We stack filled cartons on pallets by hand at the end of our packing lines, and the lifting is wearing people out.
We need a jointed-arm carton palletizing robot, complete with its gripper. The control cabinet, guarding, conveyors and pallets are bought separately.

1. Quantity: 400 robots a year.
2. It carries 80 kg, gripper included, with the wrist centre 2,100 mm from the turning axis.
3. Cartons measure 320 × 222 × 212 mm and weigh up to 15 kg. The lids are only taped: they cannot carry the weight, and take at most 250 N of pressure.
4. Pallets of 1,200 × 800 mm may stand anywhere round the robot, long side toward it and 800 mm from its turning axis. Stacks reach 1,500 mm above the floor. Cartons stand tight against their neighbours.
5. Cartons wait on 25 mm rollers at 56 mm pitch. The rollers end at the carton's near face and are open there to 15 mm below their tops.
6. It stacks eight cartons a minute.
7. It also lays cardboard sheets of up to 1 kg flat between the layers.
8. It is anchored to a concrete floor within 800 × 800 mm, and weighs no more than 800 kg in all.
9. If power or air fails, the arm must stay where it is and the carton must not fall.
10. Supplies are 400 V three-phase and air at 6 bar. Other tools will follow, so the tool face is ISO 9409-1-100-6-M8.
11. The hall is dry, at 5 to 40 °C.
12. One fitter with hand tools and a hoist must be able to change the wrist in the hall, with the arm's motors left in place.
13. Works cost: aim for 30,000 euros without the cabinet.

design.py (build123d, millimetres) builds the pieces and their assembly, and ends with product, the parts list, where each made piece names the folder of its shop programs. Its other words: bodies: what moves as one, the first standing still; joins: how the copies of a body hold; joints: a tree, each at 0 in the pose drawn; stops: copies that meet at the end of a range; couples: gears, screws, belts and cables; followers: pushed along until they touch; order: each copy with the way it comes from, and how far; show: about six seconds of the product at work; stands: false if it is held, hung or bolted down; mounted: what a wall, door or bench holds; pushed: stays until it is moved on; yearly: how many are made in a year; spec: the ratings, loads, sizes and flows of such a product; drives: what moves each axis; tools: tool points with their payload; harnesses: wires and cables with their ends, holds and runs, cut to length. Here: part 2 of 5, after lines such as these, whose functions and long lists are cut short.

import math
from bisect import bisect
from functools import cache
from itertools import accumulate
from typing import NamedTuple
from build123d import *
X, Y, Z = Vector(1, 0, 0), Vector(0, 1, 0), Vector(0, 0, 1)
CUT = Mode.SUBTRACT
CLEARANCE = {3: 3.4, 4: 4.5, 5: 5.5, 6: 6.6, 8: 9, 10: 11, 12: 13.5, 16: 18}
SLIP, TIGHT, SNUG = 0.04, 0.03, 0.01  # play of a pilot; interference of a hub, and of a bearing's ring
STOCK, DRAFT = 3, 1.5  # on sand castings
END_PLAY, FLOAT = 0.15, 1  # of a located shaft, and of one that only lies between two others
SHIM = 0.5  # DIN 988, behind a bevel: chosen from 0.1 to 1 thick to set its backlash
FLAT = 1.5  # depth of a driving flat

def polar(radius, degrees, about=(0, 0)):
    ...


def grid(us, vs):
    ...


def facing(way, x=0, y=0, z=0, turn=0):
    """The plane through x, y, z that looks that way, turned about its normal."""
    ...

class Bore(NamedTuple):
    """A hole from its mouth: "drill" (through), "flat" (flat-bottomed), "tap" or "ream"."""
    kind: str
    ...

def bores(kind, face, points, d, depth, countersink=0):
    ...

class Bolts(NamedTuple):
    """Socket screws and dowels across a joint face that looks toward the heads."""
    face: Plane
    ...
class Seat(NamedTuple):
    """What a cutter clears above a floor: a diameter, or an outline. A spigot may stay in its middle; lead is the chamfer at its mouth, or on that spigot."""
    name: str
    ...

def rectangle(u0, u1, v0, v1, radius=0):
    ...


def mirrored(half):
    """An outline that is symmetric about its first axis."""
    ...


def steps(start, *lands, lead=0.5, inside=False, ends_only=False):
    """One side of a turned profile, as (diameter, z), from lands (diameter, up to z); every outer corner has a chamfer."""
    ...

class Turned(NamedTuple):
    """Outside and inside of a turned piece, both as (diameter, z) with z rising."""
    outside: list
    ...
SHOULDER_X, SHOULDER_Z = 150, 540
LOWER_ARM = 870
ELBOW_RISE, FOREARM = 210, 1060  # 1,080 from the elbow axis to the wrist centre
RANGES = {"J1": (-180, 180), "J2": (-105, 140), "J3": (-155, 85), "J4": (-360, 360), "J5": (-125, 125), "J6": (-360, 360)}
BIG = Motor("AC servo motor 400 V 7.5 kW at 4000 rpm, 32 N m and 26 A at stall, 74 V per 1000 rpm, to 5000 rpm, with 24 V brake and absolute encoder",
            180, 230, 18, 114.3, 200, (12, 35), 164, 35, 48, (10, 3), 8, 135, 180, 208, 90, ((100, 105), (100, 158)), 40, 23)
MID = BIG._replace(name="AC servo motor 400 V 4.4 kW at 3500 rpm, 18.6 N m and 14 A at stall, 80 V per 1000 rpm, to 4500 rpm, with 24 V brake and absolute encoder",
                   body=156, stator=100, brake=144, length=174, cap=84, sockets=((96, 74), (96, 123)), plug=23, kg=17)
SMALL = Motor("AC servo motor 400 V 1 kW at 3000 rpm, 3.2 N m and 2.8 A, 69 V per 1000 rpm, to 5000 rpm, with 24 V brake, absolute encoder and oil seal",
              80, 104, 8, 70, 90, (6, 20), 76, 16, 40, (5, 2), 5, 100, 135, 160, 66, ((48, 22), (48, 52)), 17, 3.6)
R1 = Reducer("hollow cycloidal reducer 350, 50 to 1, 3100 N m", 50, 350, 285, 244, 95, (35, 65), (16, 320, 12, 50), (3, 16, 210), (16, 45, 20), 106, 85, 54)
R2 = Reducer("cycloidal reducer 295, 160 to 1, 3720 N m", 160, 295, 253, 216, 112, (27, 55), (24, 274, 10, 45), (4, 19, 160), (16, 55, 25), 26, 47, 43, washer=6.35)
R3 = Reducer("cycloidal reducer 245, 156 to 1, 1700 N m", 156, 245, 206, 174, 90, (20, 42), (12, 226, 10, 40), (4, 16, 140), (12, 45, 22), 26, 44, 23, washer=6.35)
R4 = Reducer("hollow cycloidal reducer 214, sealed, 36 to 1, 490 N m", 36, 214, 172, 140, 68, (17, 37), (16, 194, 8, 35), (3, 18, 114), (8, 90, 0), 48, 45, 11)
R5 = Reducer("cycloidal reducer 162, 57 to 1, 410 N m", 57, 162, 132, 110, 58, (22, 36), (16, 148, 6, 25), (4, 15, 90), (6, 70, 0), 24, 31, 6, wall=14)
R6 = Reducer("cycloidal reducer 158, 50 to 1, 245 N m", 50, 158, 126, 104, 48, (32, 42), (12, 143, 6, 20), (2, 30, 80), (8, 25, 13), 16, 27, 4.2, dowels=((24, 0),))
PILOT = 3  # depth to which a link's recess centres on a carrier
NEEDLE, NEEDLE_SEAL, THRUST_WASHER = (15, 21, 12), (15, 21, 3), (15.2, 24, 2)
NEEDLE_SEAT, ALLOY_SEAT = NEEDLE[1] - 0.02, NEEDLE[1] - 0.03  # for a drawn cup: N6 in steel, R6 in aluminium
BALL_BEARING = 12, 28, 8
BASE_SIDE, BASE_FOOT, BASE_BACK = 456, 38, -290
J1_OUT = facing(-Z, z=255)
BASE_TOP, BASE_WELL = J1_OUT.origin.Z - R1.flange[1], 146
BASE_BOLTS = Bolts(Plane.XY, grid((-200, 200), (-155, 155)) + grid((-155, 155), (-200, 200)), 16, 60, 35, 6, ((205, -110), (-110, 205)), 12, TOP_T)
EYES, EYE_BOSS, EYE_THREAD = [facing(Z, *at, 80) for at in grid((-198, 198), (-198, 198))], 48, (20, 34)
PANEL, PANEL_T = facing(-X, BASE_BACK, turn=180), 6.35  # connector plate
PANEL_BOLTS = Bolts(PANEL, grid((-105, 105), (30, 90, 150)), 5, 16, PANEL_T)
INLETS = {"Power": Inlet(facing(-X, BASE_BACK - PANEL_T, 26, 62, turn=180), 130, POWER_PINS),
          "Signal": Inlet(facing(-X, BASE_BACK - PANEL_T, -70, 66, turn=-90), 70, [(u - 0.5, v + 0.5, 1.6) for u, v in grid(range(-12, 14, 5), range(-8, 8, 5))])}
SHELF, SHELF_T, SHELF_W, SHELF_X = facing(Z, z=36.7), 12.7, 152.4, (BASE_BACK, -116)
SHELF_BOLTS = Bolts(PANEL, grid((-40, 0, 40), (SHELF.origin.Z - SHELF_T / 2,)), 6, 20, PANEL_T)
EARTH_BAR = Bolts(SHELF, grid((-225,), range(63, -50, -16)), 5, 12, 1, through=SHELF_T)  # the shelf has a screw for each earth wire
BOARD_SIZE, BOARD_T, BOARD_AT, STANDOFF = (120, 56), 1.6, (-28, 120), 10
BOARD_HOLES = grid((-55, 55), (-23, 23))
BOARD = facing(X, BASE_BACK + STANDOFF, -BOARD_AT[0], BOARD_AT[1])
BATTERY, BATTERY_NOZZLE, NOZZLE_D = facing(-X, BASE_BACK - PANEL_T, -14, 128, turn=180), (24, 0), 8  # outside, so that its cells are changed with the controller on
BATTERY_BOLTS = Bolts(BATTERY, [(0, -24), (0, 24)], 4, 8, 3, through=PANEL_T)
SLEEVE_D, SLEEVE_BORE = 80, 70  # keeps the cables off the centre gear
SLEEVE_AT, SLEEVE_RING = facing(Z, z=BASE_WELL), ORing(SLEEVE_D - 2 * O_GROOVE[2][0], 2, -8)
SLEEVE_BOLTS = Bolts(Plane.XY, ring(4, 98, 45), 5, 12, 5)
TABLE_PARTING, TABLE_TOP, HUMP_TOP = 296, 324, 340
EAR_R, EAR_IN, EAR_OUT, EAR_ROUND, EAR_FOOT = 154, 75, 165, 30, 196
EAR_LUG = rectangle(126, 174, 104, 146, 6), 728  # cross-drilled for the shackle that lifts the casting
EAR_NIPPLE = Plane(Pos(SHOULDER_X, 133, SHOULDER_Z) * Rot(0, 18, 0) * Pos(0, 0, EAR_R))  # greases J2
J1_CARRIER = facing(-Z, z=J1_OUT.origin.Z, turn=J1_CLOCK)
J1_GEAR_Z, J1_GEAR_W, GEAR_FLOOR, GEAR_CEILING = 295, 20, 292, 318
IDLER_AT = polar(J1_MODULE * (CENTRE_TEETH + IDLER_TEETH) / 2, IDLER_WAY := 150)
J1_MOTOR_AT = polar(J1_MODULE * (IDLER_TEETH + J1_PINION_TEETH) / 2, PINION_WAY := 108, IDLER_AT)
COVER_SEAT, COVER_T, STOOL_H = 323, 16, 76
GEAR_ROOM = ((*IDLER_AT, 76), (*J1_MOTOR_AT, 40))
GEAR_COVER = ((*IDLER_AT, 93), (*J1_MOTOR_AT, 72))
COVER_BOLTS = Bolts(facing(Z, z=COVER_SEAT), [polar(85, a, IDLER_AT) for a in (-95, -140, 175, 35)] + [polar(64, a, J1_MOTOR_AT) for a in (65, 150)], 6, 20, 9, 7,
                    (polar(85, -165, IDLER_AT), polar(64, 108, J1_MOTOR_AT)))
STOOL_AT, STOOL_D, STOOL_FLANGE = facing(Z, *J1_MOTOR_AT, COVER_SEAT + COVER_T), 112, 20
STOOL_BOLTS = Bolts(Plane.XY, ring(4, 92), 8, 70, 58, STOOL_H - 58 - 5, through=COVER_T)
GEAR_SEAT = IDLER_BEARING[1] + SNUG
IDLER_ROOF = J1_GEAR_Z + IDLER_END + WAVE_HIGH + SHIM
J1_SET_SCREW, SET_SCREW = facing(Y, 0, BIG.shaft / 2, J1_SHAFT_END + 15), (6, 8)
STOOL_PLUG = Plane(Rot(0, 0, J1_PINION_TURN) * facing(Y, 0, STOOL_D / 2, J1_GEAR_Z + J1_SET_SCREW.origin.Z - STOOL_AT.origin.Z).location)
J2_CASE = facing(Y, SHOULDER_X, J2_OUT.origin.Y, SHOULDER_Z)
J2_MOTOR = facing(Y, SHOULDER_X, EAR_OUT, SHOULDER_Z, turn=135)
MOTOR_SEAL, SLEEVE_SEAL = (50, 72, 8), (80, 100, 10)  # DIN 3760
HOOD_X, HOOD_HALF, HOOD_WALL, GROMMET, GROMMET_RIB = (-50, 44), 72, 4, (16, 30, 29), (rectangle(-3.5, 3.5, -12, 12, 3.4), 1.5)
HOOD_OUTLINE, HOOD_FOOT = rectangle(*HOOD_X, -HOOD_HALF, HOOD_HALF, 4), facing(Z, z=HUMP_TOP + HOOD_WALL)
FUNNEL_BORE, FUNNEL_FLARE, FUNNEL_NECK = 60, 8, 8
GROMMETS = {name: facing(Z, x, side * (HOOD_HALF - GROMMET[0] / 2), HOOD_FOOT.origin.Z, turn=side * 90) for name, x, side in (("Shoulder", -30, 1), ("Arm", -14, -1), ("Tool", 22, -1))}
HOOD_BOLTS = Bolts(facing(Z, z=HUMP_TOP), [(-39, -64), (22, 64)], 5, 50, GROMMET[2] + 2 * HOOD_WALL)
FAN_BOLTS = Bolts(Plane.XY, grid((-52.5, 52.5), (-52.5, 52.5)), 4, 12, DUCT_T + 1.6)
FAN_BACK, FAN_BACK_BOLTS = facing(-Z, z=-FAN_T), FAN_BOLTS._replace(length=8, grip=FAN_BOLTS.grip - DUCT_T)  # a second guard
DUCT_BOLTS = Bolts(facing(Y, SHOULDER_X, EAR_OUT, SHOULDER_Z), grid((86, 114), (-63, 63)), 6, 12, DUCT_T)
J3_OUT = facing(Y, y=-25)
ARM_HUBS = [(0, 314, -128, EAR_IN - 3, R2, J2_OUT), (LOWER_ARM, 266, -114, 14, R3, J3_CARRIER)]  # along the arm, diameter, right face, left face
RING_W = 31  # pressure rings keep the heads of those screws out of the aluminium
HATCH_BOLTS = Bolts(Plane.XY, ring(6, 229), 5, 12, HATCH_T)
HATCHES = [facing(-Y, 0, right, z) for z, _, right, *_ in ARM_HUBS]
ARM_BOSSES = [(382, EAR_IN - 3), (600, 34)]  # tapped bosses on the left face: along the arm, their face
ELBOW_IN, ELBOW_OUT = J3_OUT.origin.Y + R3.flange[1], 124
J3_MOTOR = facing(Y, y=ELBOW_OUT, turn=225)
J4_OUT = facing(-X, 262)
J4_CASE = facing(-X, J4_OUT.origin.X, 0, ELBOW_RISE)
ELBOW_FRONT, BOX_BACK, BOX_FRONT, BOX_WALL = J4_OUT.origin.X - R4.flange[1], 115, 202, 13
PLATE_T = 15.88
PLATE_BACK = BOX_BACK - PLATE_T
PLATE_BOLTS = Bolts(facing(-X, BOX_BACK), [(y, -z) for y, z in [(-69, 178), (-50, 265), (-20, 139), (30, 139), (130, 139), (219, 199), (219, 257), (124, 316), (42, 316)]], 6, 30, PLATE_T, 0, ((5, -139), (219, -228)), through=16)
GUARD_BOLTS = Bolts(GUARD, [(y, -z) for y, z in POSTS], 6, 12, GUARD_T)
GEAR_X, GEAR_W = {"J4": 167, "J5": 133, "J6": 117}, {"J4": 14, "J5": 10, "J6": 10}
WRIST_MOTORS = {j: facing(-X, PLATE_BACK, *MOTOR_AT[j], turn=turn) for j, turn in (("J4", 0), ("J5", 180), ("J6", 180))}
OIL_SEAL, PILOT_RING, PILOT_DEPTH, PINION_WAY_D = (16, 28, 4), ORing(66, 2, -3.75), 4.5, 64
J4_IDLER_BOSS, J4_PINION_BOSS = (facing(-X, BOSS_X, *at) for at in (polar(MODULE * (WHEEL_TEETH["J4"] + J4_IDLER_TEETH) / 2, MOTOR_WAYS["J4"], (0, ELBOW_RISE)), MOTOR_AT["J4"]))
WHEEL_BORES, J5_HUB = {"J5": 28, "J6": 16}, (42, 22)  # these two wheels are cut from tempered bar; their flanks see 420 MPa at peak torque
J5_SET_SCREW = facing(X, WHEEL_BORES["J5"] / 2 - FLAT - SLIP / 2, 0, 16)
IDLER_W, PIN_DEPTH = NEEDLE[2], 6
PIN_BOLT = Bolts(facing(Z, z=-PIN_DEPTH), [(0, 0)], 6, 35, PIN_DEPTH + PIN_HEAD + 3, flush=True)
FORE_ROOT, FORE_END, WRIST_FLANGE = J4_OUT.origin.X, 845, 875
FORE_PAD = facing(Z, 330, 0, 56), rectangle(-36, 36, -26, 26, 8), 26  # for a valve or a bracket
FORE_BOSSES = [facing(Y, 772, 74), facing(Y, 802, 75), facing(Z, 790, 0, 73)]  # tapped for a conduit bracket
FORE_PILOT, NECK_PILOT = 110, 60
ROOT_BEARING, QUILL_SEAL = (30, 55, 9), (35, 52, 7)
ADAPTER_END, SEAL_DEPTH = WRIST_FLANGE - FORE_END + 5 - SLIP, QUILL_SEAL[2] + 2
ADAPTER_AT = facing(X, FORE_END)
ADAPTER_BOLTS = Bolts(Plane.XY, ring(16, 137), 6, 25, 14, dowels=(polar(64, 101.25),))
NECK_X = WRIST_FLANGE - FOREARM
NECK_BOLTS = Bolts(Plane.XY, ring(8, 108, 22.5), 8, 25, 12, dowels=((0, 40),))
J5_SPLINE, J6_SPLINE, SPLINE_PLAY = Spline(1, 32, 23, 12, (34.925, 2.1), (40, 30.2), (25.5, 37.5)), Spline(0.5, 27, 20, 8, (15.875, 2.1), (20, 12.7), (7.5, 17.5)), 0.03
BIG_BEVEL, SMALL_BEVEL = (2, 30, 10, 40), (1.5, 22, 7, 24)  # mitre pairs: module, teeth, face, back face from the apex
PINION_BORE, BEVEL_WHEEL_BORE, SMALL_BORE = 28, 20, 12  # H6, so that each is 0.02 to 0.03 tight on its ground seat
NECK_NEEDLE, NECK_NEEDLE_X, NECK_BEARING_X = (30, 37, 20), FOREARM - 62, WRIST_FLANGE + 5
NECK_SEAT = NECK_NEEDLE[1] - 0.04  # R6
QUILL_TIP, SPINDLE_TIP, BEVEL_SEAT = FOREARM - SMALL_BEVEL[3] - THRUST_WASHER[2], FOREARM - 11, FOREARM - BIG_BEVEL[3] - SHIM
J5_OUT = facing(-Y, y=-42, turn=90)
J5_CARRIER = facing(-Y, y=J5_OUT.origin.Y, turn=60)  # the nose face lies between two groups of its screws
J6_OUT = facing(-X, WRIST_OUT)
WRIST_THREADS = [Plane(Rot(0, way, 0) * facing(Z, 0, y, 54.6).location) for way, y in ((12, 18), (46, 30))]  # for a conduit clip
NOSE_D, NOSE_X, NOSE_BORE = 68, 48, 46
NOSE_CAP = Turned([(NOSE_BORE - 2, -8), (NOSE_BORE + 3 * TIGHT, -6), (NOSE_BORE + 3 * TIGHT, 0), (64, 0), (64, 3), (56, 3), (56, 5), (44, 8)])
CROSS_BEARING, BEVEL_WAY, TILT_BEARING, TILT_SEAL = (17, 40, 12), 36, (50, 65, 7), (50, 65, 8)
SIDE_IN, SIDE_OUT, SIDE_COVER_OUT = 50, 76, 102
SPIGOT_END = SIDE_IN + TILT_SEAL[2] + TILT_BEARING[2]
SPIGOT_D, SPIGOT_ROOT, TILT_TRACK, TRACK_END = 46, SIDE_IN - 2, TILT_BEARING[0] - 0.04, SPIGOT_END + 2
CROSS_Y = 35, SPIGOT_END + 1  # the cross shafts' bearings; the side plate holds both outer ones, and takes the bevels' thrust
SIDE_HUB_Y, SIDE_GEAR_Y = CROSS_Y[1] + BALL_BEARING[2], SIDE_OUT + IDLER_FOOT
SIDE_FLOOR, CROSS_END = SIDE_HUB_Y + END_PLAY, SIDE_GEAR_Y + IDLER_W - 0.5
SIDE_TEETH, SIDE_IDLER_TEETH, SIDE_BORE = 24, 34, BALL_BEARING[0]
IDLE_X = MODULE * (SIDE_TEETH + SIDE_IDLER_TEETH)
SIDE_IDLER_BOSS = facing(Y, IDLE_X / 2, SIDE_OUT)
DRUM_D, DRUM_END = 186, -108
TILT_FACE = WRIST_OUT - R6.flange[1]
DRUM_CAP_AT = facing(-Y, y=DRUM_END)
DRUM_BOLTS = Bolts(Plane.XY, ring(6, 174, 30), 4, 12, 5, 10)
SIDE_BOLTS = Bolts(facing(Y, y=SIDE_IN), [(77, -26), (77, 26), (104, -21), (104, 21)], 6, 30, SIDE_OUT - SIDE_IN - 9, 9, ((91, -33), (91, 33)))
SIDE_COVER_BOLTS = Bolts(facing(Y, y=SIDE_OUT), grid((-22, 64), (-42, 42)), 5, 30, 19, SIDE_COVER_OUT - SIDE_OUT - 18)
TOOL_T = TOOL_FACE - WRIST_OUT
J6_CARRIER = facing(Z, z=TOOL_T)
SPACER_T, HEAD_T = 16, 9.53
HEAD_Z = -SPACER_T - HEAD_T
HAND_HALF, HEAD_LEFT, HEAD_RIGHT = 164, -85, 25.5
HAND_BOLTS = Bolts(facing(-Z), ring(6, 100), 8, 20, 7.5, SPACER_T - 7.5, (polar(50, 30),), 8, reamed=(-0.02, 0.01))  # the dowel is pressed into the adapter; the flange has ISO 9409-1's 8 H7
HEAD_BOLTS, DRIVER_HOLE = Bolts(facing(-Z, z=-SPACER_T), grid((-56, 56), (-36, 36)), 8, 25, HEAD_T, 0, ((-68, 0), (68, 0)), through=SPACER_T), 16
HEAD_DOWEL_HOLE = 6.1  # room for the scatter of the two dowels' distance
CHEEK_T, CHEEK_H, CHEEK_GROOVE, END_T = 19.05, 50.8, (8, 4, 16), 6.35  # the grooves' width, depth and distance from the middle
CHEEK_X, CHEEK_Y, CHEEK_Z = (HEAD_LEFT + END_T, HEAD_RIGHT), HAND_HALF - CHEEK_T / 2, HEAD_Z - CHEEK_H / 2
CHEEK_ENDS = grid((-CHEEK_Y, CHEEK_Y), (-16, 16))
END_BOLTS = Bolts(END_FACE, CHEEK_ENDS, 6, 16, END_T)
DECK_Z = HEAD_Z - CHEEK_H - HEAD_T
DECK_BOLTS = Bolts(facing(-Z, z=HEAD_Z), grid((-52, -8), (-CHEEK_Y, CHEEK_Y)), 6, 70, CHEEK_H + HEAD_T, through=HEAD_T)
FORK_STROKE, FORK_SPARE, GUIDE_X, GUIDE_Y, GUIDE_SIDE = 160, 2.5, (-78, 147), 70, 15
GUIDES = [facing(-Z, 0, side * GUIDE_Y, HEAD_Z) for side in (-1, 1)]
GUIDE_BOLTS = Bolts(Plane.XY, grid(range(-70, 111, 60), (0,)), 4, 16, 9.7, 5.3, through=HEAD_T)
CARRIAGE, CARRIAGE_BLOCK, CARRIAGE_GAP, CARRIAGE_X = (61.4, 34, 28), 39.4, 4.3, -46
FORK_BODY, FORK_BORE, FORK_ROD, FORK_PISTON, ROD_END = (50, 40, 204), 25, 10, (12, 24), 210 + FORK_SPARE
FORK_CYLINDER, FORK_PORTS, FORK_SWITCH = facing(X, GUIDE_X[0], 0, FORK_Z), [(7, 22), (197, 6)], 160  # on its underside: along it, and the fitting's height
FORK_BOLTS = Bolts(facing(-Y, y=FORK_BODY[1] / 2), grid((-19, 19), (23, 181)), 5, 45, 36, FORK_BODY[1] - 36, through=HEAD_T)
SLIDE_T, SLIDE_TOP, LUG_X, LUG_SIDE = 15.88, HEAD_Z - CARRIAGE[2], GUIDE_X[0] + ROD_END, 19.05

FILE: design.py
CARRIAGE_BOLTS = Bolts(facing(Z, CARRIAGE_X, 0, CARRIAGE[2]), grid((-13, 13), (-13, 13)), 4, 20, SLIDE_T)
LUG_BOLTS = Bolts(facing(-Z, LUG_X + LUG_SIDE / 2, 0, SLIDE_TOP), [(0, -12), (0, 12)], 6, 30, SLIDE_T, through=LUG_SIDE)
ROD_BOLT = Bolts(facing(Z, z=ROD_END), [(0, 0)], 6, 30, LUG_SIDE)
UPRIGHT_X, UPRIGHT_LEG, UPRIGHT_T, UPRIGHT_Z = 36, 63.5, 6.35, (-450, -20)
UPRIGHT_TOPS = {-1: UPRIGHT_Z[1], 1: HEAD_Z - 2.5}  # the rear one passes under the valves
STILE, STILE_X, STILE_Y = (19.05, 38.1), UPRIGHT_X + UPRIGHT_T, HAND_HALF - UPRIGHT_T  # a bar in each upright's corner joins slide and fork bar
STILE_Z, STILE_SCREWS = (UPRIGHT_Z[0], SLIDE_TOP - SLIDE_T), grid((STILE_X + STILE[0] / 2,), (-131, 131))
SLIDE_OUTLINE = mirrored([(LUG_X + LUG_SIDE, GUIDE_Y + 6, 10), (69, GUIDE_Y + 20, 8), (69, STILE_Y), (STILE_X + 1, STILE_Y), (STILE_X + 1, GUIDE_Y + 20, 8), (CARRIAGE_X - 20, GUIDE_Y + 20, 3),
                          (CARRIAGE_X - 20, GUIDE_Y - 20, 3), (LUG_X, GUIDE_Y - 20, 12)])
# At each end a steel striker on the slide runs onto a shock absorber, and stops on its collar. The 9 kg fork brings 0.7 J and the cylinder adds 2.1 J
ABSORBER_D, ABSORBER_LENGTH, ABSORBER_STROKE, ABSORBER_ROD, ABSORBER_NUT = 10, 39, 7, 3, (13, 3)
ABSORBER_Y, ABSORBER_Z, HOLDER, FORK_STRIKER = 39, HEAD_Z - 17, (19, 25.4), (12.7, 24, 15.875)
HOLDER_X, TAB_X = LUG_X - ABSORBER_LENGTH / 2, LUG_X - ABSORBER_LENGTH - FORK_STROKE
ABSORBERS = [facing(X * -side, HOLDER_X - side * ABSORBER_LENGTH / 2, side * ABSORBER_Y, ABSORBER_Z) for side in (-1, 1)]
HOLDERS = [facing(Z, HOLDER_X, side * ABSORBER_Y, HEAD_Z) for side in (-1, 1)]
HOLDER_BOLTS, HOLDER_FACE = Bolts(Plane.XY, [(0, -7.5), (0, 7.5)], 5, 20, HEAD_T), facing(X, HOLDER[0] / 2, 0, ABSORBER_Z - HEAD_Z)
FORK_STRIKERS = [facing(Z, x - side * FORK_STRIKER[0] / 2, side * ABSORBER_Y, SLIDE_TOP) for side, x in ((-1, LUG_X), (1, TAB_X))]
STRIKER_BOLTS = Bolts(facing(-Z), [(0, -6), (0, 6)], 5, 30, SLIDE_T, through=FORK_STRIKER[2])
SLIDE_OUTLINE[5:7] = [(TAB_X - FORK_STRIKER[0], GUIDE_Y + 20, 3), *[(x, ABSORBER_Y - FORK_STRIKER[1] / 2, 2) for x in (TAB_X - FORK_STRIKER[0], TAB_X)], (TAB_X, GUIDE_Y - 20, 5)]
SLIDE_BOLTS = Bolts(facing(Z, z=STILE_Z[1]), STILE_SCREWS, 10, 40, SLIDE_T)
UPRIGHT_BOLTS = {side: Bolts(facing(Y * side, STILE_SCREWS[0][0], side * STILE_Y, SLIDE_TOP - SLIDE_T / 2), [(0, side * 118 * k) for k in range(4)], 8, 20, UPRIGHT_T) for side in (-1, 1)}
BAR_W, BAR_H = 50.8, 38.1
BAR_Z = UPRIGHT_Z[0] - BAR_H
BAR_BOLTS = Bolts(facing(-Z, z=UPRIGHT_Z[0]), STILE_SCREWS, 10, 60, BAR_H, flush=True)
# The carton leans on the back plate, which hangs from the head and strips it off the tines as they leave
BACK_T, BACK_FACE = 9.53, facing(X, HEAD_RIGHT)
BACK_OUTLINE, BACK_GAP = rectangle(-HAND_HALF, HAND_HALF, BAR_Z + 2, HEAD_Z, 3), rectangle(-112, 112, -320, 0, 20)
BACK_WINDOWS = [rectangle(a, b, -440, -350, 14) for a, b in ((-112, -12), (12, 112))]
BACK_BOLTS = Bolts(facing(X, HEAD_RIGHT, 0, CHEEK_Z), CHEEK_ENDS, 6, 25, BACK_T, flush=True)
TINE_REACH, TINE_BEVEL, TINE_NOSE = FORK_STROKE - 5, 16, 2  # 44 beyond the carton's middle; it slides down their bevels onto the stack
TINE_W, TINE_T, TINE_X, TINES = 25.4, 7.938, (HEAD_RIGHT - TINE_REACH, UPRIGHT_X + BAR_W), range(-112, 113, 56)  # they pass between the conveyor's rollers
TINE_BOLTS = Bolts(facing(-Z, z=BAR_Z), grid((UPRIGHT_X + 11, UPRIGHT_X + 40), TINES), 6, 25, TINE_T, flush=True)
CARTON = 222, 320, 212
CARTON_TOP = BAR_Z + CARTON[2]

# The clamp only steadies the carton: a regulator in the valve block holds it to 2.5 bar, or 200 N.
CYLINDER, STROKE, YOKE_T = (112, 48, 107), 75, 12  # guided cylinder, 32 bore
YOKE_FACE = CYLINDER[2] + 2 + YOKE_T
CYLINDER_HOLES, YOKE_HOLES, END_HOLES = grid((-23, 23), (25, 85)), grid((-24, 24), (-13, 13)), grid((-24, 24), (-17, 17))
CLAMP_CYLINDER = facing(-Z, -8, 0, DECK_Z)
HANGER_BOLTS = Bolts(facing(Z, *CLAMP_CYLINDER.origin), END_HOLES, 6, 20, HEAD_T)
VALVES, VALVES_AT = (90, 80, 36), facing(Z, 41, HAND_HALF - 40, -SPACER_T)  # the manifold, behind the flange
STATIONS, STATION = {name: 16 * k - 21 for k, name in enumerate(("regulator", "clamp", "fork", "ejector"))}, (15, 56, 19)
# Without current each valve feeds its lower port, so the fork stays in, under the carton, and the clamp out, upon it
VALVE_PORTS = {f"{name} {side}": (STATIONS[name], z) for name, sides in (("fork", ("out", "in")), ("clamp", ("in", "out"))) for side, z in zip(sides, (26, 10))} | {"cups": (STATIONS["ejector"], 10)}
VALVE_AIR, VALVE_PLUG, PORT, PORTS = -4, -24, (9, 6), (14, 93)  # the block's two inlets; a push-in port, and where the clamp's cylinder has them
VALVE_INPUTS, SWITCH_LEAD = (31, 15), (-8, 34)  # the block's two M8 sockets; where the clamp's sensor cable leaves its cylinder
VALVE_BOLTS = Bolts(Plane.XY, grid((-32, 40), (-34, 34)), 5, 45, VALVES[2], through=HEAD_T)
PAD_T, SHOE_T, SHOE_R, SHOE_X, SHOE_HALF, SHOE_LIP = 6, 3.04, 4, (-72, 24), 156, 26
PAD_OUTLINE, PAD_Y = rectangle(SHOE_X[0] + 8, SHOE_X[1] - 2, -54, 54, 4), 100
SHOE_Z = CARTON_TOP + PAD_T
FLAG_X, FLAG_Y, FLAG_H = (-56, 40), (-29.5, 24), 62  # finger guard in front of the rods
CLAMP_OUT = DECK_Z - YOKE_FACE - SHOE_Z - 2 * SHOE_T
SHOE_BOLTS = Bolts(facing(-Z, CLAMP_CYLINDER.origin.X, 0, SHOE_Z + 2 * SHOE_T), YOKE_HOLES, 6, 16, 2 * SHOE_T)
CUP_X, CUP_Z, STEM_LENGTH = 82, (-48, -195, -315, -428), 34
STEM = Turned(steps(-13.5, (8, -3), (6.2, 0), (15, STEM_LENGTH)), steps(-13.5, (4, STEM_LENGTH), lead=0.3, inside=True))
STEM_HOLES = bores("tap", facing(Z, z=STEM_LENGTH), [(0, 0)], 8, 11)
STEMS = [facing(-Y, CUP_X, -HAND_HALF, z) for z in CUP_Z]
RAIL_SIDE, RAIL_BORE, RAIL_Z = 22, 6, (-449, -24)  # feeds the cups from behind the upright
RAIL_Y = -HAND_HALF + UPRIGHT_T + RAIL_SIDE / 2
RAIL_PORT, RAIL_ENDS = facing(Y, CUP_X, RAIL_Y + RAIL_SIDE / 2, -125), [facing(way, CUP_X, RAIL_Y, z) for way, z in zip((-Z, Z), RAIL_Z)]

# ---------------------------------------------------------------- end stops and zero holes

# J1 makes a whole turn, so its stop is a dog that the turret's lug swings either way until it lies on a polyurethane pad, 1.2 degrees past the range.
# The peak torque puts 32 kN on its nose, 19 MPa on the pad and 250 MPa in the dog. In a crash at speed the dog then bends, and is renewed.
DOG, DOG_T, DOG_W, DOG_EYE, DOG_TOP, DOG_SWING = facing(-Y, 0, -206, 55, turn=90), 38.1, 38, 64, 210, 14
DOG_PAD, DOG_PAD_AT, DOG_ROOM = (90, 25, 38), 35, 39  # a pad's length, thickness and width; where it starts along the dog; depth of the pocket
DOG_LEANS = {side: DOG.location * Rot(0, 0, side * DOG_SWING) for side in (-1, 1)}
DOG_BLOCK, DOG_WALL = (rectangle(-108, 108, DOG.origin.Y - DOG_ROOM - 5.5, -150, 8), 176), DOG_W / 2 + DOG_PAD[1]
DOG_POCKET = (130, 0, DOG_WALL + polar(130, DOG_SWING)[1]), (0, 0, DOG_WALL)
DOG_GAP = [(-STOCK, 49, 5.5), (85, 51, 3.8), (DOG_BLOCK[1], 73, 2)]  # the pocket as cast: height, half width, stock on its floor
STRAP_OUTLINE, STRAP_T = rectangle(-36, 56, -100, 100, 14), 12.7  # carries the pin's outer end, and keeps dog and pads in
STRAP_BOLTS = Bolts(DOG.offset(DOG_ROOM), grid((-16, 36), (-80, 80)), 12, 35, STRAP_T)
STOP_PIN_D, STOP_PIN_DEPTH = 40, 28
STOP_PIN = Turned(steps(-STOP_PIN_DEPTH, (STOP_PIN_D + 2 * TIGHT, DOG_ROOM + STRAP_T)))
DOG_BORE = Seat("eye", Plane.XY, STOP_PIN_D + 0.2, DOG_T, 0.5)
LUG_Y, LUG_Z, LUG_HALF = (190, 246), (215, 256, 318), 15  # the lug's tip, the underside of its web and its top; its flanks lean as the dog does

# J2 and J3 run onto buffers just beyond their ranges.
OVERRUN, BUFFER_D, BUFFER_H, BUFFER_STUD = 0.5, 40, (15, 40), (10, 16)
STOPS = {j: (RANGES[j][0] - OVERRUN, RANGES[j][1] + OVERRUN) for j in ("J2", "J3")}
ARM_BACK, ARM_DOWN = (Pos(SHOULDER_X, 0, SHOULDER_Z) * Rot(0, stop, 0) for stop in STOPS["J2"])
ELBOW_BACK, ELBOW_DOWN = (Pos(0, 0, LOWER_ARM) * Rot(0, stop, 0) for stop in STOPS["J3"])
STRIKER = rectangle(-58, -6, 99, 130, 6)  # under the elbow's snout
TABLE_RELIEF = Plane(ARM_DOWN * Rot(0, 1.5, 0) * facing(-X, 101, 0, 212).location), rectangle(-70, 70, -30, 30)  # room for the arm while its buffer gives
# the link that carries each buffer, and its seat, which lies the buffer's height short of the face that strikes it
BUFFER_SEATS = [(link, Plane(pose * face.offset(-height).location)) for link, pose, face, height in (
    ("turret", ARM_DOWN, facing(-X, 109.6, -25, 156), BUFFER_H[0]), ("lower arm", ARM_BACK.inverse(), facing(-Z, -150, -48, TABLE_TOP), BUFFER_H[0]),
    ("lower arm", ELBOW_DOWN, facing(Z, 172, -32, 99.9), BUFFER_H[0]), ("lower arm", ELBOW_BACK, facing(X, PLATE_BACK, -56, 152), BUFFER_H[1]))]

# Two reamed holes stand side by side across each joint at its zero, and take the two pins of the mastering gauge.
ZERO_MARKS = {"base": [facing(Y, 0, 200, 160)], "turret": [facing(Y, 0, LUG_Y[1], 280), facing(X, SHOULDER_X + EAR_R, 88, SHOULDER_Z)],
              "lower arm": [facing(X, 157, 10), facing(-X, -133, -35, LOWER_ARM)], "elbow": [facing(-X, -127, 30), facing(Z, 214, 0, ELBOW_RISE + 108)], "forearm": [facing(Z, 275, 0, 76)],
              "wrist": [facing(Z, 0, -38, 60)], "tilt": [facing(Z, 0, -60, DRUM_D / 2), facing(-Y, 117, -80)], "hand": [facing(-X, -69, 0, 14)]}
ZERO_HOLES = {link: [hole for face in faces for hole in bores("ream", face, [(0, 0)], 6, 8)] for link, faces in ZERO_MARKS.items()}

# ---------------------------------------------------------------- cable clamps, grease nipples and drains

CLAMP_BLOCK = 22, 50, 36
CLAMP_BORES = {"Shelf": 16, "Arm": 25.4, "Elbow": 19, "Supply": 14.5, "Tool": 21.5, "Hose": 12.3}
CLAMP_BOLTS = Bolts(Plane.XY, [(0, -18), (0, 18)], 6, 45, CLAMP_BLOCK[2])
SHELF_CLAMP_X, TURRET_PAD_Z, ARM_PAD_Y, ARM_PAD_Z, FORE_CLAMP_X, FORE_CLAMP_Y = -130, 342, -124, (330, 560), 520, -64
CLAMPS = {
    "Shelf": [("base", facing(Z, SHELF_CLAMP_X, y, SHELF.origin.Z)) for y in (52, 0)],
    "Arm": [("turret", facing(Z, -36, 182, TURRET_PAD_Z, turn=90)), ("turret", facing(Z, -40, -168, TURRET_PAD_Z, turn=-90)),
            *[("lower arm", facing(-Y, -26, ARM_PAD_Y, z, turn=90)) for z in ARM_PAD_Z], ("elbow", facing(-X, PLATE_BACK, -100, 218))],
    "Supply": [("base", facing(Z, SHELF_CLAMP_X, -52, SHELF.origin.Z))],
    "Tool": [("turret", facing(Z, 12, -168, TURRET_PAD_Z, turn=-90)),
             *[("lower arm", facing(-Y, 26, ARM_PAD_Y, z, turn=90)) for z in ARM_PAD_Z], ("elbow", facing(-Y, 170, -114, ELBOW_RISE)),
             ("forearm", facing(-Y, FORE_CLAMP_X, FORE_CLAMP_Y)), ("hand", facing(Z, -68, 88, -SPACER_T, turn=34))],
    "Elbow": [("elbow", facing(-X, PLATE_BACK, 170, 128))], "Hose": [("hand", facing(-Z, -6, 132, DECK_Z, turn=90))]}
NIPPLES = [("turret", facing(Z, *polar(40, 60, IDLER_AT), COVER_SEAT + COVER_T)), ("turret", EAR_NIPPLE),
           ("elbow", facing(-X, -128, 72, 0)), ("tilt", DRUM_CAP_AT.offset(20)), ("elbow", facing(-X, PLATE_BACK, 130, 292))]
GEAR_ROOM_DRAIN, SIDE_PLUGS = facing(-X, PLATE_BACK, 134, 160), [facing(Y, IDLE_X / 2, SIDE_COVER_OUT, side * 22, turn=side * -90) for side in (-1, 1)]
J1_DRAIN, J5_DRAIN, J6_PLUGS = facing(X, 200.3, 0, BASE_WELL + 7), facing(Z, z=NOSE_CAP.outside[-1][1]), [facing(way, 117, 0, 80 * way.Z) for way in (Z, -Z)]
J5_VENT, SIDE_VENT = Plane(Rot(0, 40, 0) * facing(Z, 0, 20, 54.4).location), facing(Z, 50, 86, 51.4)


def clamp_holes(link, kinds=CLAMPS, through=0):
    return [hole for kind in kinds for on, face in CLAMPS[kind] if on == link for hole in CLAMP_BOLTS._replace(through=through).on(face).tapped()]


def buffer_holes(link):
    return [hole for on, seat in BUFFER_SEATS if on == link for hole in bores("tap", seat, [(0, 0)], BUFFER_STUD[0], BUFFER_STUD[1] + 3)]


def on_side(side, holes):
    return [hole for hole in holes if hole.at.Y * side > 0]


def nipple_hole(k, wall):
    return bores("drill", NIPPLES[k][1], [(0, 0)], 5, wall) + bores("tap", NIPPLES[k][1], [(0, 0)], 6, 8)


def drain_hole(face, wall):
    return bores("drill", face, [(0, 0)], 6.8, wall) + bores("tap", face, [(0, 0)], 8, 11)


def pin_seat(boss):
    return Seat("pin seat", boss.offset(-PIN_DEPTH), NEEDLE[0] + SLIP / 2, PIN_DEPTH, 0.5)


def motor_seats(face, wall):
    """Pilot, lip seal and shaft way of a large motor."""
    return [Seat("motor pilot", face.offset(-5), BIG.pilot, 5, 0.5), Seat("seal seat", face.offset(-16), MOTOR_SEAL[1], 11, 1), Seat("shaft way", face.offset(-wall), 60, wall - 16)]


# ---------------------------------------------------------------- what is machined on each housing

BASE_SEATS = [Seat("foot", facing(-Z), rectangle(-320, 250, -270, 270, 30), 8),
              Seat("reducer face", facing(Z, z=BASE_TOP), 420, 6), Seat("reducer seat", SLEEVE_AT, R1.body, BASE_TOP - BASE_WELL, 1),
              Seat("sleeve seat", SLEEVE_AT.offset(-18), SLEEVE_D, 18, 0.5), Seat("plate face", PANEL, rectangle(-140, 140, -20, 200, 20), 10),
              Seat("strap face", STRAP_BOLTS.face, rectangle(-72, 136, -122, 122, 12), 6), Seat("dog pocket", DOG, DOG_POCKET, DOG_ROOM),
              Seat("pin seat", DOG.offset(-STOP_PIN_DEPTH), STOP_PIN_D, STOP_PIN_DEPTH), *[Seat("eye seat", eye, EYE_BOSS + 2, 4) for eye in EYES]]
BASE_HOLES = BASE_BOLTS.clear() + R1.case_bolts.on(J1_OUT).tapped() + SLEEVE_BOLTS.on(SLEEVE_AT).tapped() + STRAP_BOLTS.tapped() + PANEL_BOLTS.tapped() + drain_hole(J1_DRAIN, 59)
BASE_HOLES += ZERO_HOLES["base"] + [hole for eye in EYES for hole in bores("tap", eye, [(0, 0)], *EYE_THREAD)]
SHELF_HOLES = clamp_holes("base", through=SHELF_T) + SHELF_BOLTS.tapped() + EARTH_BAR.tapped()
STANDOFF_HOLES = bores("tap", BOARD.offset(-STANDOFF), BOARD_HOLES, 3, PANEL_T + 1)
EARTH_BOLT = Bolts(facing(X, BASE_BACK), [(-52, 114)], 5, 8, 1, through=PANEL_T)
PANEL_HOLES = PANEL_BOLTS.clear() + SHELF_BOLTS.clear() + STANDOFF_HOLES + EARTH_BOLT.tapped() + BATTERY_BOLTS.tapped() + bores("drill", BATTERY, [BATTERY_NOZZLE], NOZZLE_D + 0.5, PANEL_T)
PANEL_HOLES += [hole for inlet in INLETS.values() for hole in inlet.bolts.on(inlet.face).tapped()]

TURRET_SEATS = [Seat("underside", J1_OUT.offset(PILOT), 330, 6), Seat("carrier recess", J1_OUT, R1.output, PILOT, 0.5), Seat("centre gear room", facing(-Z, z=GEAR_CEILING), 163, 63),
                Seat("seal seat", facing(Z, z=HUMP_TOP - 12), SLEEVE_SEAL[1], 12, 1), Seat("sleeve way", facing(Z, z=GEAR_CEILING - 3), SLEEVE_D + 4, 13),
                Seat("cover face", facing(Z, z=COVER_SEAT), tuple((x, y, r + 1) for x, y, r in GEAR_COVER), 20), Seat("gear room", facing(Z, z=GEAR_FLOOR), GEAR_ROOM, COVER_SEAT - GEAR_FLOOR),
                *[seat for at in (IDLER_AT, J1_MOTOR_AT) for seat in (Seat("gear bearing", facing(Z, *at, GEAR_FLOOR - 12), GEAR_SEAT, 12, 0.5), Seat("relief", facing(Z, *at, GEAR_FLOOR - 13), 34, 1))],
                Seat("reducer face", J2_CASE.offset(R2.flange[1]).reverse(), R2.outer + 4, 6), Seat("reducer seat", J2_CASE.offset(R2.length + 3).reverse(), R2.body, R2.length + 3 - R2.flange[1], 1),
                Seat("lug", facing(Y, SHOULDER_X, 103, EAR_LUG[1]), rectangle(-34, 34, -20, 0, 9), 44), Seat("motor face", J2_MOTOR, 296, 16), *motor_seats(J2_MOTOR, 34)]
TURRET_HOLES = (R1.output_bolts._replace(sink=66).on(J1_CARRIER).clear() + COVER_BOLTS.tapped() + R2.case_bolts.on(J2_CASE).tapped() + BIG.bolts.on(J2_MOTOR).tapped()
                + DUCT_BOLTS.tapped() + HOOD_BOLTS.tapped() + clamp_holes("turret") + nipple_hole(1, 30))
TURRET_HOLES += [Bore("drill", Vector(SHOULDER_X, 146, 712), -Y, 8, 42)] + buffer_holes("turret") + ZERO_HOLES["turret"]
FUNNEL_SEATS = [Seat("underside", facing(-Z, z=HUMP_TOP), 200, FUNNEL_NECK, 0.5, SLEEVE_BORE - 2), Seat("throat", HOOD_FOOT.offset(0.5).reverse(), FUNNEL_BORE, HOOD_WALL + FUNNEL_NECK + 0.5, 1.5)]
RIB_SLOTS = [Seat("rib slot", face.offset(-GROMMET_RIB[1]), *GROMMET_RIB) for face in GROMMETS.values()]
HOOD_SEATS = [Seat("room", HOOD_FOOT.offset(GROMMET[2]).reverse(), rectangle(HOOD_X[0] + HOOD_WALL, HOOD_X[1] - HOOD_WALL, GROMMET[0] - HOOD_HALF, HOOD_HALF - GROMMET[0], 7), GROMMET[2]),
              *[Seat("grommet seat", face.offset(GROMMET[2]).reverse(), rectangle(-24, 24, -GROMMET[1] / 2, GROMMET[1] / 2, 7), GROMMET[2]) for face in GROMMETS.values()]]
FUNNEL_HOLES, HOOD_HOLES = HOOD_BOLTS._replace(grip=HOOD_WALL).clear(), HOOD_BOLTS._replace(face=HOOD_FOOT, grip=HOOD_BOLTS.grip - HOOD_WALL).clear()
FAN_HOLES = FAN_BOLTS.tapped() + FAN_BACK_BOLTS.on(FAN_BACK).tapped()
COVER_SEATS = [Seat("idler bearing", facing(-Z, *IDLER_AT, IDLER_ROOF), GEAR_SEAT, IDLER_ROOF - COVER_SEAT, 0.5), Seat("stool pilot", STOOL_AT.offset(-COVER_T), 78, COVER_T, 0.5)]
COVER_HOLES = COVER_BOLTS.clear() + STOOL_BOLTS.on(STOOL_AT).tapped() + nipple_hole(0, COVER_T)
STOOL_SEATS = [Seat("waist", facing(-Z, z=STOOL_H - STOOL_FLANGE), 280, STOOL_H - STOOL_FLANGE + 4, spigot=STOOL_D), Seat("spigot", facing(-Z), 150, 4, spigot=78 - SLIP),
               Seat("pinion way", facing(-Z, z=STOOL_H - 16), 68, STOOL_H - 12), *motor_seats(facing(Z, z=STOOL_H), 16)[:2]]
STOOL_HOLES = STOOL_BOLTS.clear() + BIG.bolts._replace(through=STOOL_FLANGE).on(facing(Z, z=STOOL_H)).tapped()
STOOL_PLUG_HOLES = drain_hole(STOOL_PLUG, 23)
J1_PINION_HOLES, J5_WHEEL_HOLES = (bores("tap", face.offset(wall), [(0, 0)], SET_SCREW[0], wall + 2) for face, wall in ((J1_SET_SCREW, 7.5), (J5_SET_SCREW, 8.5)))

ARM_SEATS = [seat for (z, d, right, left, unit, out), hatch in zip(ARM_HUBS, HATCHES) for seat in (
    Seat("skirt face", facing(Y, 0, left, z), d + 6, 8), Seat("reducer room", out.offset(PILOT), unit.outer + 5, left - out.origin.Y - PILOT),
    Seat("carrier recess", out, unit.output, PILOT, 0.5), Seat("hatch face", hatch, d + 6, 8))] + [
    Seat("clamp pad", facing(-Y, 0, ARM_PAD_Y, z), rectangle(-70, 70, -40, 40, 12), 8) for z in ARM_PAD_Z]

RING_SEATS = [Seat("ring seat", out.reverse().offset(unit.screw[2]), unit.groups[2] + RING_W + 1, 3, spigot=unit.groups[2] - RING_W - 1) for *_, unit, out in ARM_HUBS]
ARM_HOLES = [hole for (*_, unit, out), hatch in zip(ARM_HUBS, HATCHES) for hole in unit.output_bolts._replace(grip=unit.screw[2]).on(out).clear() + HATCH_BOLTS.on(hatch).tapped()]
DRAINS = [facing(-Y, side * 34, out.origin.Y - unit.screw[2] - 1.5, z) for z, *_, unit, out in ARM_HUBS for side in (-1, 1)]  # grease drain and vent behind each hatch
ARM_HOLES += [Bore("tap", drain.origin, Y, 8, 23) for drain in DRAINS] + clamp_holes("lower arm") + [Bore("tap", Vector(0, y, z), -Y, 8, 10) for z, y in ARM_BOSSES]
ARM_EARTH_BOLT = Bolts(facing(-Y, 0, ARM_PAD_Y, ARM_PAD_Z[1] - 18), [(0, 0)], 5, 12, 1)
ARM_HOLES += ARM_EARTH_BOLT.tapped() + buffer_holes("lower arm") + ZERO_HOLES["lower arm"]

ELBOW_SEATS = [Seat("J3 reducer face", facing(-Y, y=ELBOW_IN), 256, 8), Seat("J3 reducer seat", J3_OUT.offset(R3.length + 2).reverse(), R3.body, R3.length + 2 - R3.flange[1], 1),
               Seat("motor face", J3_MOTOR, 240, 8), *motor_seats(J3_MOTOR, 28), Seat("nipple boss", NIPPLES[2][1], 40, 4),
               Seat("J4 reducer face", facing(X, ELBOW_FRONT, 0, ELBOW_RISE), 230, 6), Seat("J4 reducer seat", facing(X, 160, 0, ELBOW_RISE), R4.body, ELBOW_FRONT - 160, 1),
               Seat("plate face", facing(-X, BOX_BACK), rectangle(-90, 250, -345, -146, 12), 4), Seat("clamp pad", CLAMPS["Tool"][3][1], rectangle(-60, 32, -44, 44, 12), 4)]
ELBOW_SILL = Seat("sill of the plate face", facing(-X, BOX_BACK), rectangle(-90, 250, -169, -129), 4)
ELBOW_BOSS_SEATS = [*[Seat("boss", boss, 46, 4) for boss in (J4_IDLER_BOSS, J4_PINION_BOSS)], pin_seat(J4_IDLER_BOSS)]
PINION_SEAT = Seat("pinion bearing", J4_PINION_BOSS.offset(-NEEDLE[2] - 2), ALLOY_SEAT, NEEDLE[2] + 2, 0.5)  # its cup is pressed in flush
ELBOW_HOLES = (R3.case_bolts.on(J3_OUT).tapped() + MID.bolts.on(J3_MOTOR).tapped() + R4.case_bolts.on(J4_CASE).tapped() + PLATE_BOLTS.tapped()
               + PIN_BOLT.on(J4_IDLER_BOSS).tapped() + nipple_hole(2, 32) + clamp_holes("elbow", ["Tool"]) + ZERO_HOLES["elbow"])
TAIL_SEAT = BALL_BEARING[2] + 0.5
PLATE_SEATS = [*[Seat("motor pilot", face.offset(-PILOT_DEPTH), SMALL.pilot, PILOT_DEPTH, 0.5) for face in WRIST_MOTORS.values()],
               *[Seat("pinion way", face.offset(-PLATE_T), PINION_WAY_D, PLATE_T - PILOT_DEPTH) for face in WRIST_MOTORS.values()],
               Seat("spindle bearing", facing(X, BOX_BACK - TAIL_SEAT, 0, ELBOW_RISE), BALL_BEARING[1] + SNUG, TAIL_SEAT, 1), Seat("relief", facing(X, BOX_BACK - TAIL_SEAT - 1, 0, ELBOW_RISE), 23, 1)]
PLATE_HOLES = PLATE_BOLTS.clear() + bores("tap", facing(-X, PLATE_BACK), GUARD_BOLTS.points, 6, PLATE_T + 2) + clamp_holes("elbow", ["Arm", "Elbow"], PLATE_T)
PLATE_HOLES += [hole for face in WRIST_MOTORS.values() for hole in SMALL.bolts._replace(through=PLATE_T).on(face).tapped()]
PLATE_HOLES += bores("tap", NIPPLES[4][1], [(0, 0)], 6, PLATE_T + 2) + bores("tap", GEAR_ROOM_DRAIN, [(0, 0)], 8, PLATE_T + 2.5)

FORE_SEATS = [Seat("root face", J4_OUT.offset(PILOT), 170, 8), Seat("carrier recess", J4_OUT, R4.output, PILOT, 0.5), Seat("bearing seat", J4_OUT.offset(-ROOT_BEARING[2]), ROOT_BEARING[1] - SNUG, ROOT_BEARING[2], 0.5),
              Seat("seal seat", J4_OUT.offset(-ROOT_BEARING[2] - SEAL_DEPTH), QUILL_SEAL[1], SEAL_DEPTH, 0.3), Seat("shaft way", J4_OUT.offset(-30), 46, 30 - ROOT_BEARING[2] - SEAL_DEPTH),
              Seat("end face", ADAPTER_AT, 170, 8), Seat("adapter pilot", ADAPTER_AT.offset(-7), FORE_PILOT, 7, 0.5),
              Seat("clamp pad", CLAMPS["Tool"][4][1], 70, 4)]
FORE_HOLES = (R4.output_bolts.on(J4_OUT).tapped() + ADAPTER_BOLTS.on(ADAPTER_AT).tapped() + clamp_holes("forearm")
              + bores("tap", FORE_PAD[0].offset(FORE_PAD[2]), [(-20, 0), (20, 0)], 8, 14) + [hole for boss in FORE_BOSSES for hole in bores("tap", boss, [(0, 0)], 6, 9)] + ZERO_HOLES["forearm"])
ADAPTER_HOLES = ADAPTER_BOLTS.clear() + NECK_BOLTS.on(facing(Z, z=WRIST_FLANGE - FORE_END)).tapped()

WRIST_SEATS = [Seat("flange face", facing(-X, NECK_X), 150, 8), Seat("pilot", facing(-X, NECK_X + 5), NECK_PILOT, 5, 0.5),
               Seat("quill bearing", facing(-X, NECK_BEARING_X + ROOT_BEARING[2] - FOREARM), ROOT_BEARING[1] - SNUG, ROOT_BEARING[2], 0.5),
               Seat("nose face", facing(X, NOSE_X), NOSE_D + 2, 14), Seat("cap seat", facing(X, 24), NOSE_BORE, NOSE_X - 24, 0.5),
               Seat("neck bearing", facing(X, NECK_NEEDLE_X - FOREARM), NECK_SEAT, 27), Seat("shaft way", facing(X, NECK_NEEDLE_X - FOREARM - 12), 34, 12),
               Seat("reducer face", J5_OUT.offset(PILOT), 124, 8), Seat("carrier recess", J5_OUT, R5.output, PILOT, 0.5), Seat("bevel way", facing(-Y), 68, 42),
               Seat("spigot end", facing(Y, y=SPIGOT_END), 76, 5), Seat("spigot", facing(Y, y=SPIGOT_ROOT), 90, SPIGOT_END - SPIGOT_ROOT, 0.8, SPIGOT_D + 2 * TIGHT),
               Seat("way in", facing(Y, y=SPIGOT_ROOT), CROSS_BEARING[1] + 0.6, SPIGOT_END - SPIGOT_ROOT),
               Seat("cross bearing", facing(Y, y=CROSS_Y[0]), CROSS_BEARING[1] - SNUG, SPIGOT_ROOT - CROSS_Y[0]), Seat("bevel way", facing(Y, y=20), BEVEL_WAY, CROSS_Y[0] - 20)]
NECK_LAND = Seat("screw land", facing(X, NECK_X + NECK_BOLTS.grip), 140, 12, spigot=93)
WRIST_HOLES = NECK_BOLTS.on(facing(X, NECK_X)).clear() + R5.output_bolts.on(J5_CARRIER).tapped()
WRIST_JIG_HOLES = drain_hole(J5_VENT, 34) + ZERO_HOLES["wrist"] + [hole for face in WRIST_THREADS for hole in bores("tap", face, [(0, 0)], 5, 8)]
TILT_SEATS = [Seat("drum face", DRUM_CAP_AT, 200, 8), Seat("reducer room", J5_OUT.offset(R5.flange[0]), R5.outer + 2, J5_OUT.origin.Y - R5.flange[0] - DRUM_END, 0.5),
              Seat("reducer seat", J5_OUT.offset(3), R5.body, R5.flange[0] - 3, 0.5),
              Seat("J6 face", facing(X, TILT_FACE), 180, 8), Seat("J6 seat", facing(X, TILT_FACE - 7), R6.body, 7, 0.5), Seat("bevel room", facing(X, IDLE_X - 19), ((0, 0, 20), (10, 0, 20)), TILT_FACE + 12 - IDLE_X),
              Seat("side face", facing(Y, y=SIDE_IN), rectangle(40, 116, -85, 85, 12), 30), Seat("idler bearing", facing(Y, IDLE_X, CROSS_Y[0]), CROSS_BEARING[1] - SNUG, SIDE_IN - CROSS_Y[0], 0.5),
              Seat("bevel way", facing(Y, IDLE_X, 14), BEVEL_WAY, CROSS_Y[0] - 14)]
TILT_HOLES = R5.case_bolts.on(J5_OUT).clear() + R6.case_bolts._replace(through=13).on(J6_OUT).tapped() + DRUM_BOLTS.on(DRUM_CAP_AT).tapped() + SIDE_BOLTS.tapped()
TILT_JIG_HOLES = [hole for plug in J6_PLUGS for hole in drain_hole(plug, 61)] + ZERO_HOLES["tilt"]
NOSE_CAP_HOLES = bores("tap", J5_DRAIN, [(0, 0)], 8, 19)
DRUM_CAP_HOLES = DRUM_BOLTS.clear() + bores("tap", facing(Z, z=20), [(0, 0)], 6, 14)
SIDE_SEATS = [Seat("support bearing", facing(-Y, y=SPIGOT_END + END_PLAY), TILT_BEARING[1] - SNUG, SPIGOT_END + END_PLAY - SIDE_IN, 1), Seat("relief", facing(-Y, y=CROSS_Y[1]), 60, 1),
              *[Seat("cross bearing", facing(-Y, x, SIDE_FLOOR), BALL_BEARING[1] + SNUG, SIDE_FLOOR - mouth, 1) for x, mouth in ((0, CROSS_Y[1]), (IDLE_X, SIDE_IN))],
              *[Seat("shaft way", facing(-Y, x, SIDE_OUT + 0.5), 23, SIDE_OUT + 0.5 - SIDE_FLOOR) for x in (0, IDLE_X)], pin_seat(SIDE_IDLER_BOSS)]
SLEEVE_ROOM = Seat("sleeve room", facing(-Y, y=TRACK_END + 1), 60, TRACK_END + 1 - CROSS_Y[1], spigot=36)
JACKING_HOLES = bores("tap", facing(Y, y=SIDE_OUT), grid((91,), (-24, 24)), 6, SIDE_OUT - SIDE_IN + 2)
SIDE_HOLES = SIDE_BOLTS.clear() + SIDE_COVER_BOLTS.tapped() + PIN_BOLT.on(SIDE_IDLER_BOSS).tapped() + JACKING_HOLES
SIDE_COVER_HOLES = SIDE_COVER_BOLTS.clear() + [hole for plug in SIDE_PLUGS for hole in bores("tap", plug, [(0, 0)], 8, 12)]
SIDE_VENT_HOLES = drain_hole(SIDE_VENT, 21)
SIDE_COVER_SEATS = [Seat("joint face", facing(-Y, y=SIDE_OUT), rectangle(-70, 135, -70, 70, 12), 5)]
TOOL_HOLES = R6.output_bolts._replace(sink=TOOL_T - R6.screw[2]).on(J6_CARRIER).clear() + HAND_BOLTS.tapped()
SPACER_HOLES = HAND_BOLTS.clear() + HEAD_BOLTS.tapped()
HEAD_HOLES = HEAD_BOLTS._replace(dowels=()).clear() + bores("drill", HEAD_BOLTS.face.offset(HEAD_T), HEAD_BOLTS.dowels, HEAD_DOWEL_HOLE, HEAD_T)
HEAD_HOLES += [hole for bolts in (DECK_BOLTS, VALVE_BOLTS.on(VALVES_AT), FORK_BOLTS.on(FORK_CYLINDER), *map(GUIDE_BOLTS.on, GUIDES)) for hole in bolts.tapped()]
HEAD_HOLES += clamp_holes("hand", ["Tool"], HEAD_T) + [hole for holder in HOLDERS for hole in HOLDER_BOLTS.on(holder).clear()]
HOLDER_HOLES = [*HOLDER_BOLTS.tapped(), Bore("tap", HOLDER_FACE.origin, -X, ABSORBER_D, HOLDER[0] + 2, fine=1)]
CHEEK_HOLES = on_side(-1, DECK_BOLTS._replace(grip=CHEEK_H).clear() + END_BOLTS.tapped() + BACK_BOLTS.tapped())
DECK_HOLES = bores("drill", facing(-Z, z=DECK_Z), DECK_BOLTS.points, CLEARANCE[6], HEAD_T) + HANGER_BOLTS.clear() + clamp_holes("hand", ["Hose"], HEAD_T)
SLIDE_HOLES = [hole for bolts in (SLIDE_BOLTS, LUG_BOLTS, *map(CARRIAGE_BOLTS.on, GUIDES), *map(STRIKER_BOLTS.on, FORK_STRIKERS)) for hole in bolts.clear()]
SLIDE_HOLES += [bolts.tapped()[0] for bolts in UPRIGHT_BOLTS.values()]
LUG_HOLES = LUG_BOLTS.tapped() + ROD_BOLT.on(FORK_CYLINDER).clear()
UPRIGHT_HOLES = {side: bolts.clear() for side, bolts in UPRIGHT_BOLTS.items()}
UPRIGHT_HOLES[-1] += [Bore("drill", stem.origin, Y, 9, UPRIGHT_T) for stem in STEMS]
STILE_HOLES = {side: on_side(side, SLIDE_BOLTS.tapped() + BAR_BOLTS.tapped()) + bolts.tapped()[1:] for side, bolts in UPRIGHT_BOLTS.items()}
BAR_HOLES = BAR_BOLTS.clear() + TINE_BOLTS.tapped()
TINE_HOLES = [hole for hole in TINE_BOLTS.clear() if abs(hole.at.Y) < 1]
RAIL_HOLES = [hole for face in (*[stem.offset(-UPRIGHT_T) for stem in STEMS], RAIL_PORT, *RAIL_ENDS) for hole in bores("tap", face, [(0, 0)], 8, 10)]


def flat(d, z0, z1):
    """A driving flat on the +x side of a shaft along z."""
    return Seat("driving flat", facing(X, d / 2 - FLAT), rectangle(-round(d), round(d), z0, z1, 5), 2 * FLAT)


REAR_QUILL_FLATS = [flat(WHEEL_BORES["J5"] - SLIP, GEAR_X["J5"] - 6, GEAR_X["J5"] + J5_HUB[1])]
FRONT_QUILL_FLATS = [flat(PINION_BORE, BEVEL_SEAT, QUILL_TIP + 6)]
REAR_SPINDLE_FLATS = [flat(WHEEL_BORES["J6"], BOX_BACK - 1, GEAR_X["J6"] + GEAR_W["J6"])]
FRONT_SPINDLE_FLATS = [flat(SMALL_BORE, FOREARM - SMALL_BEVEL[3], SPINDLE_TIP + 6)]
CROSS_FLATS = [flat(SMALL_BORE, 5, SMALL_BEVEL[3] + SHIM), flat(SIDE_BORE - SLIP, SIDE_HUB_Y, CROSS_END + 6)]


# ---------------------------------------------------------------- features

def sketch(shape):
    """A face on XY from a diameter, from corners (u, v) or (u, v, radius), or from a tuple of circles (u, v, radius) and their tangents.

    A circle with a negative radius lies outside the face.
    """
    with BuildSketch(mode=Mode.PRIVATE) as drawn:
        if isinstance(shape, (int, float)):
            Circle(shape / 2)
        elif isinstance(shape, tuple):
            pairs = list(zip(shape, shape[1:] + shape[:1]))
            sides = [math.degrees(math.atan2(b[1] - a[1], b[0] - a[0]) - math.acos((a[2] - b[2]) / math.dist(a[:2], b[:2]))) for a, b in pairs]
            with BuildLine():
                for (a, b), come, go in zip(pairs, sides[-1:] + sides, sides):
                    wrap = (go - come) % math.copysign(360, a[2])
                    ThreePointArc(*[polar(a[2], come + wrap * t, a) for t in (0, 0.5, 1)])
                    Line(polar(a[2], go, a), polar(b[2], go, b))
            make_face()
        else:
            add(Face(Wire.make_polygon([p[:2] for p in shape])))
            for u, v, radius in (p for p in shape if p[2:] and p[2]):
                fillet(drawn.vertices().sort_by_distance((u, v, 0))[0], radius)
    return drawn.face()


def slab(shape, plane, height, mode=Mode.ADD, at=((0, 0),)):
    face = sketch(shape)
    extrude([plane.location * Pos(*p) * face for p in at], height, dir=plane.z_dir, mode=mode)


def turn(profile, plane=Plane.XY, mode=Mode.ADD, arc=360):
    """Revolves corners (diameter, z) or (diameter, z, radius) about the plane's normal."""
    section = Plane(plane.origin, plane.x_dir, -plane.y_dir) * sketch([(d / 2, *rest) for d, *rest in profile])
    revolve(section, Axis(plane.origin, plane.z_dir), arc, mode=mode)


def mound(shape, plane, height, radius=0, draft=DRAFT, mode=Mode.ADD):
    """A drafted extrusion with a rounded top edge."""
    solid = Solid.extrude_taper(sketch(shape), (0, 0, height), draft)
    if radius:
        solid = solid.fillet(radius, solid.faces().sort_by(Axis.Z)[-1].edges())
    add(plane * solid, mode=mode)


def gable(face, half=90):
    """Trims a face that crosses the parting to its stock, with draft both ways."""
    eaves, ridge = STOCK - 1, STOCK - 1 + min(half * math.tan(math.radians(DRAFT)), STOCK)
    slab(mirrored([(ridge, 0), (eaves, half), (20, half)]), Plane(face.origin - face.x_dir * half, face.z_dir, face.x_dir), 2 * half, CUT)


def groove(d, z0, z1):
    turn(rectangle(d, d + 6, z0, z1), mode=CUT)


def recess(d, z0, z1):
    slab(d, facing(Z, z=z0), z1 - z0, CUT)


def machine(seats):
    for seat in seats:
        d, top, lead = seat.shape, seat.height, seat.lead
        if seat.spigot:
            turn([(seat.spigot, 0), (d, 0), (d, top), (seat.spigot - 2 * lead, top)] + [(seat.spigot, top - lead)] * bool(lead), seat.floor, CUT)
        elif lead:
            turn([(0, 0), (d, 0), (d, top - lead), (d + 2 * lead, top), (0, top)], seat.floor, CUT)
        else:
            slab(seat.shape, seat.floor, seat.height, CUT)


def drill(holes):
    """Threads have their drilled hole below them."""
    cutters = {}
    for hole in holes:
        mouth = Plane(hole.at - hole.along * 0.5, z_dir=hole.along)
        for d, depth in [(hole.d, hole.depth)] + [hole.core] * (hole.kind == "tap"):
            cutters.setdefault((d, round(hole.along.Z)), []).append(Solid.make_cylinder(d / 2, depth + 0.5, mouth))
        if hole.countersink:
            cutters.setdefault("countersinks", []).append(Solid.make_cone(hole.countersink / 2 + 0.5, 1, hole.countersink / 2 - 0.5, mouth))
    for same_size in cutters.values():
        add(same_size, mode=CUT, clean=False)


def tooth_flank(module, teeth, backlash, past=0.0):
    """Radius and half angle of a 20 degree involute tooth, from root to tip."""
    pitch = module * teeth / 2
    base = pitch * math.cos(math.radians(20))

    def involute(radius):
        angle = math.acos(min(base / radius, 1))
        return math.tan(angle) - angle

    start = max(base, pitch - module)
    radii = [pitch - 1.25 * module] + [start + (pitch + module + past - start) * k / 2 for k in range(3)]
    return [(r, math.degrees((math.pi * module / 2 - backlash) / (2 * pitch) + involute(pitch) - involute(r))) for r in radii]


BACKLASH = 0.04  # off each tooth of a wheel that is cut in its final state


def thinning(module, teeth):
    """Off each tooth of a carburised spur gear. A mesh keeps 0.05 x module when the quench has left both gears 0.1 per cent larger and 0.07 per cent out of round."""
    return round(0.025 * module + 0.0017 * module * teeth * math.tan(math.radians(20)), 2)


def cut_teeth(module, teeth, width, start=0, backlash=0):
    """Spur teeth on a blank along z; one tooth lies on +x."""
    flank = tooth_flank(module, teeth, backlash or thinning(module, teeth), 0.1)
    rim = []
    for k in range(teeth):
        up, down, after = ([polar(r, 360 * n / teeth + side * half) for r, half in flank] for n, side in ((k, -1), (k, 1), (k + 1, -1)))
        rim += [Edge.make_three_point_arc(*up[1:]), Edge.make_line(up[3], down[3]), Edge.make_three_point_arc(*down[:0:-1]),
                *(Edge.make_line(a, b) for a, b in ((down[1], down[0]), (down[0], after[0]), (after[0], after[1])))]
    extrude(Pos(0, 0, start) * Face(Wire.make_circle(flank[3][0] + 2), [Wire(rim)]), width, dir=Z, mode=CUT, clean=False)


def cut_spline(spline, shoulder, way):
    cut_teeth(spline.module, spline.teeth, spline.length, spline.teeth_from(shoulder, way), SPLINE_PLAY)


def spline_socket(spline):
    """Corners of the broach for a tube's end."""
    flank = tooth_flank(spline.module, spline.teeth, -SPLINE_PLAY, 0.15 * spline.module)[1:]
    return [polar(r, 360 * k / spline.teeth + side * half) for k in range(spline.teeth) for side in (-1, 1) for r, half in flank[::-side]]


def keyway(motor, z0, z1, play=0.2, mode=CUT):
    width, high = motor.key
    slab(rectangle(motor.shaft / 4, motor.shaft / 2 + high + play, -width / 2, width / 2), facing(Z, z=z0), z1 - z0, mode)


def flatted(d, z0, z1, mode=CUT):
    """A round with a driving flat toward +x."""
    face = sketch(d) - sketch(rectangle(d / 2 - FLAT, d, -d, d))
    extrude(Pos(0, 0, z0) * face, z1 - z0, dir=Z, mode=mode)


def bent(corners, thickness, radius, plane, width):
    """Sheet with square bends, through corners of its outer face that run counter-clockwise."""
    ways = [(Vector(b) - Vector(a)).normalized() for a, b in zip(corners, corners[1:])]
    inward = [Z.cross(a + b) * thickness for a, b in zip([Vector()] + ways, ways + [Vector()])]
    bends = [0 < k < len(ways) for k in range(len(corners))]
    outer = [(*p, bend * (radius + thickness)) for p, bend in zip(corners, bends)]
    inner = [(p[0] + n.X, p[1] + n.Y, bend * radius) for p, n, bend in zip(corners, inward, bends)]
    slab(outer + inner[::-1], plane, width)
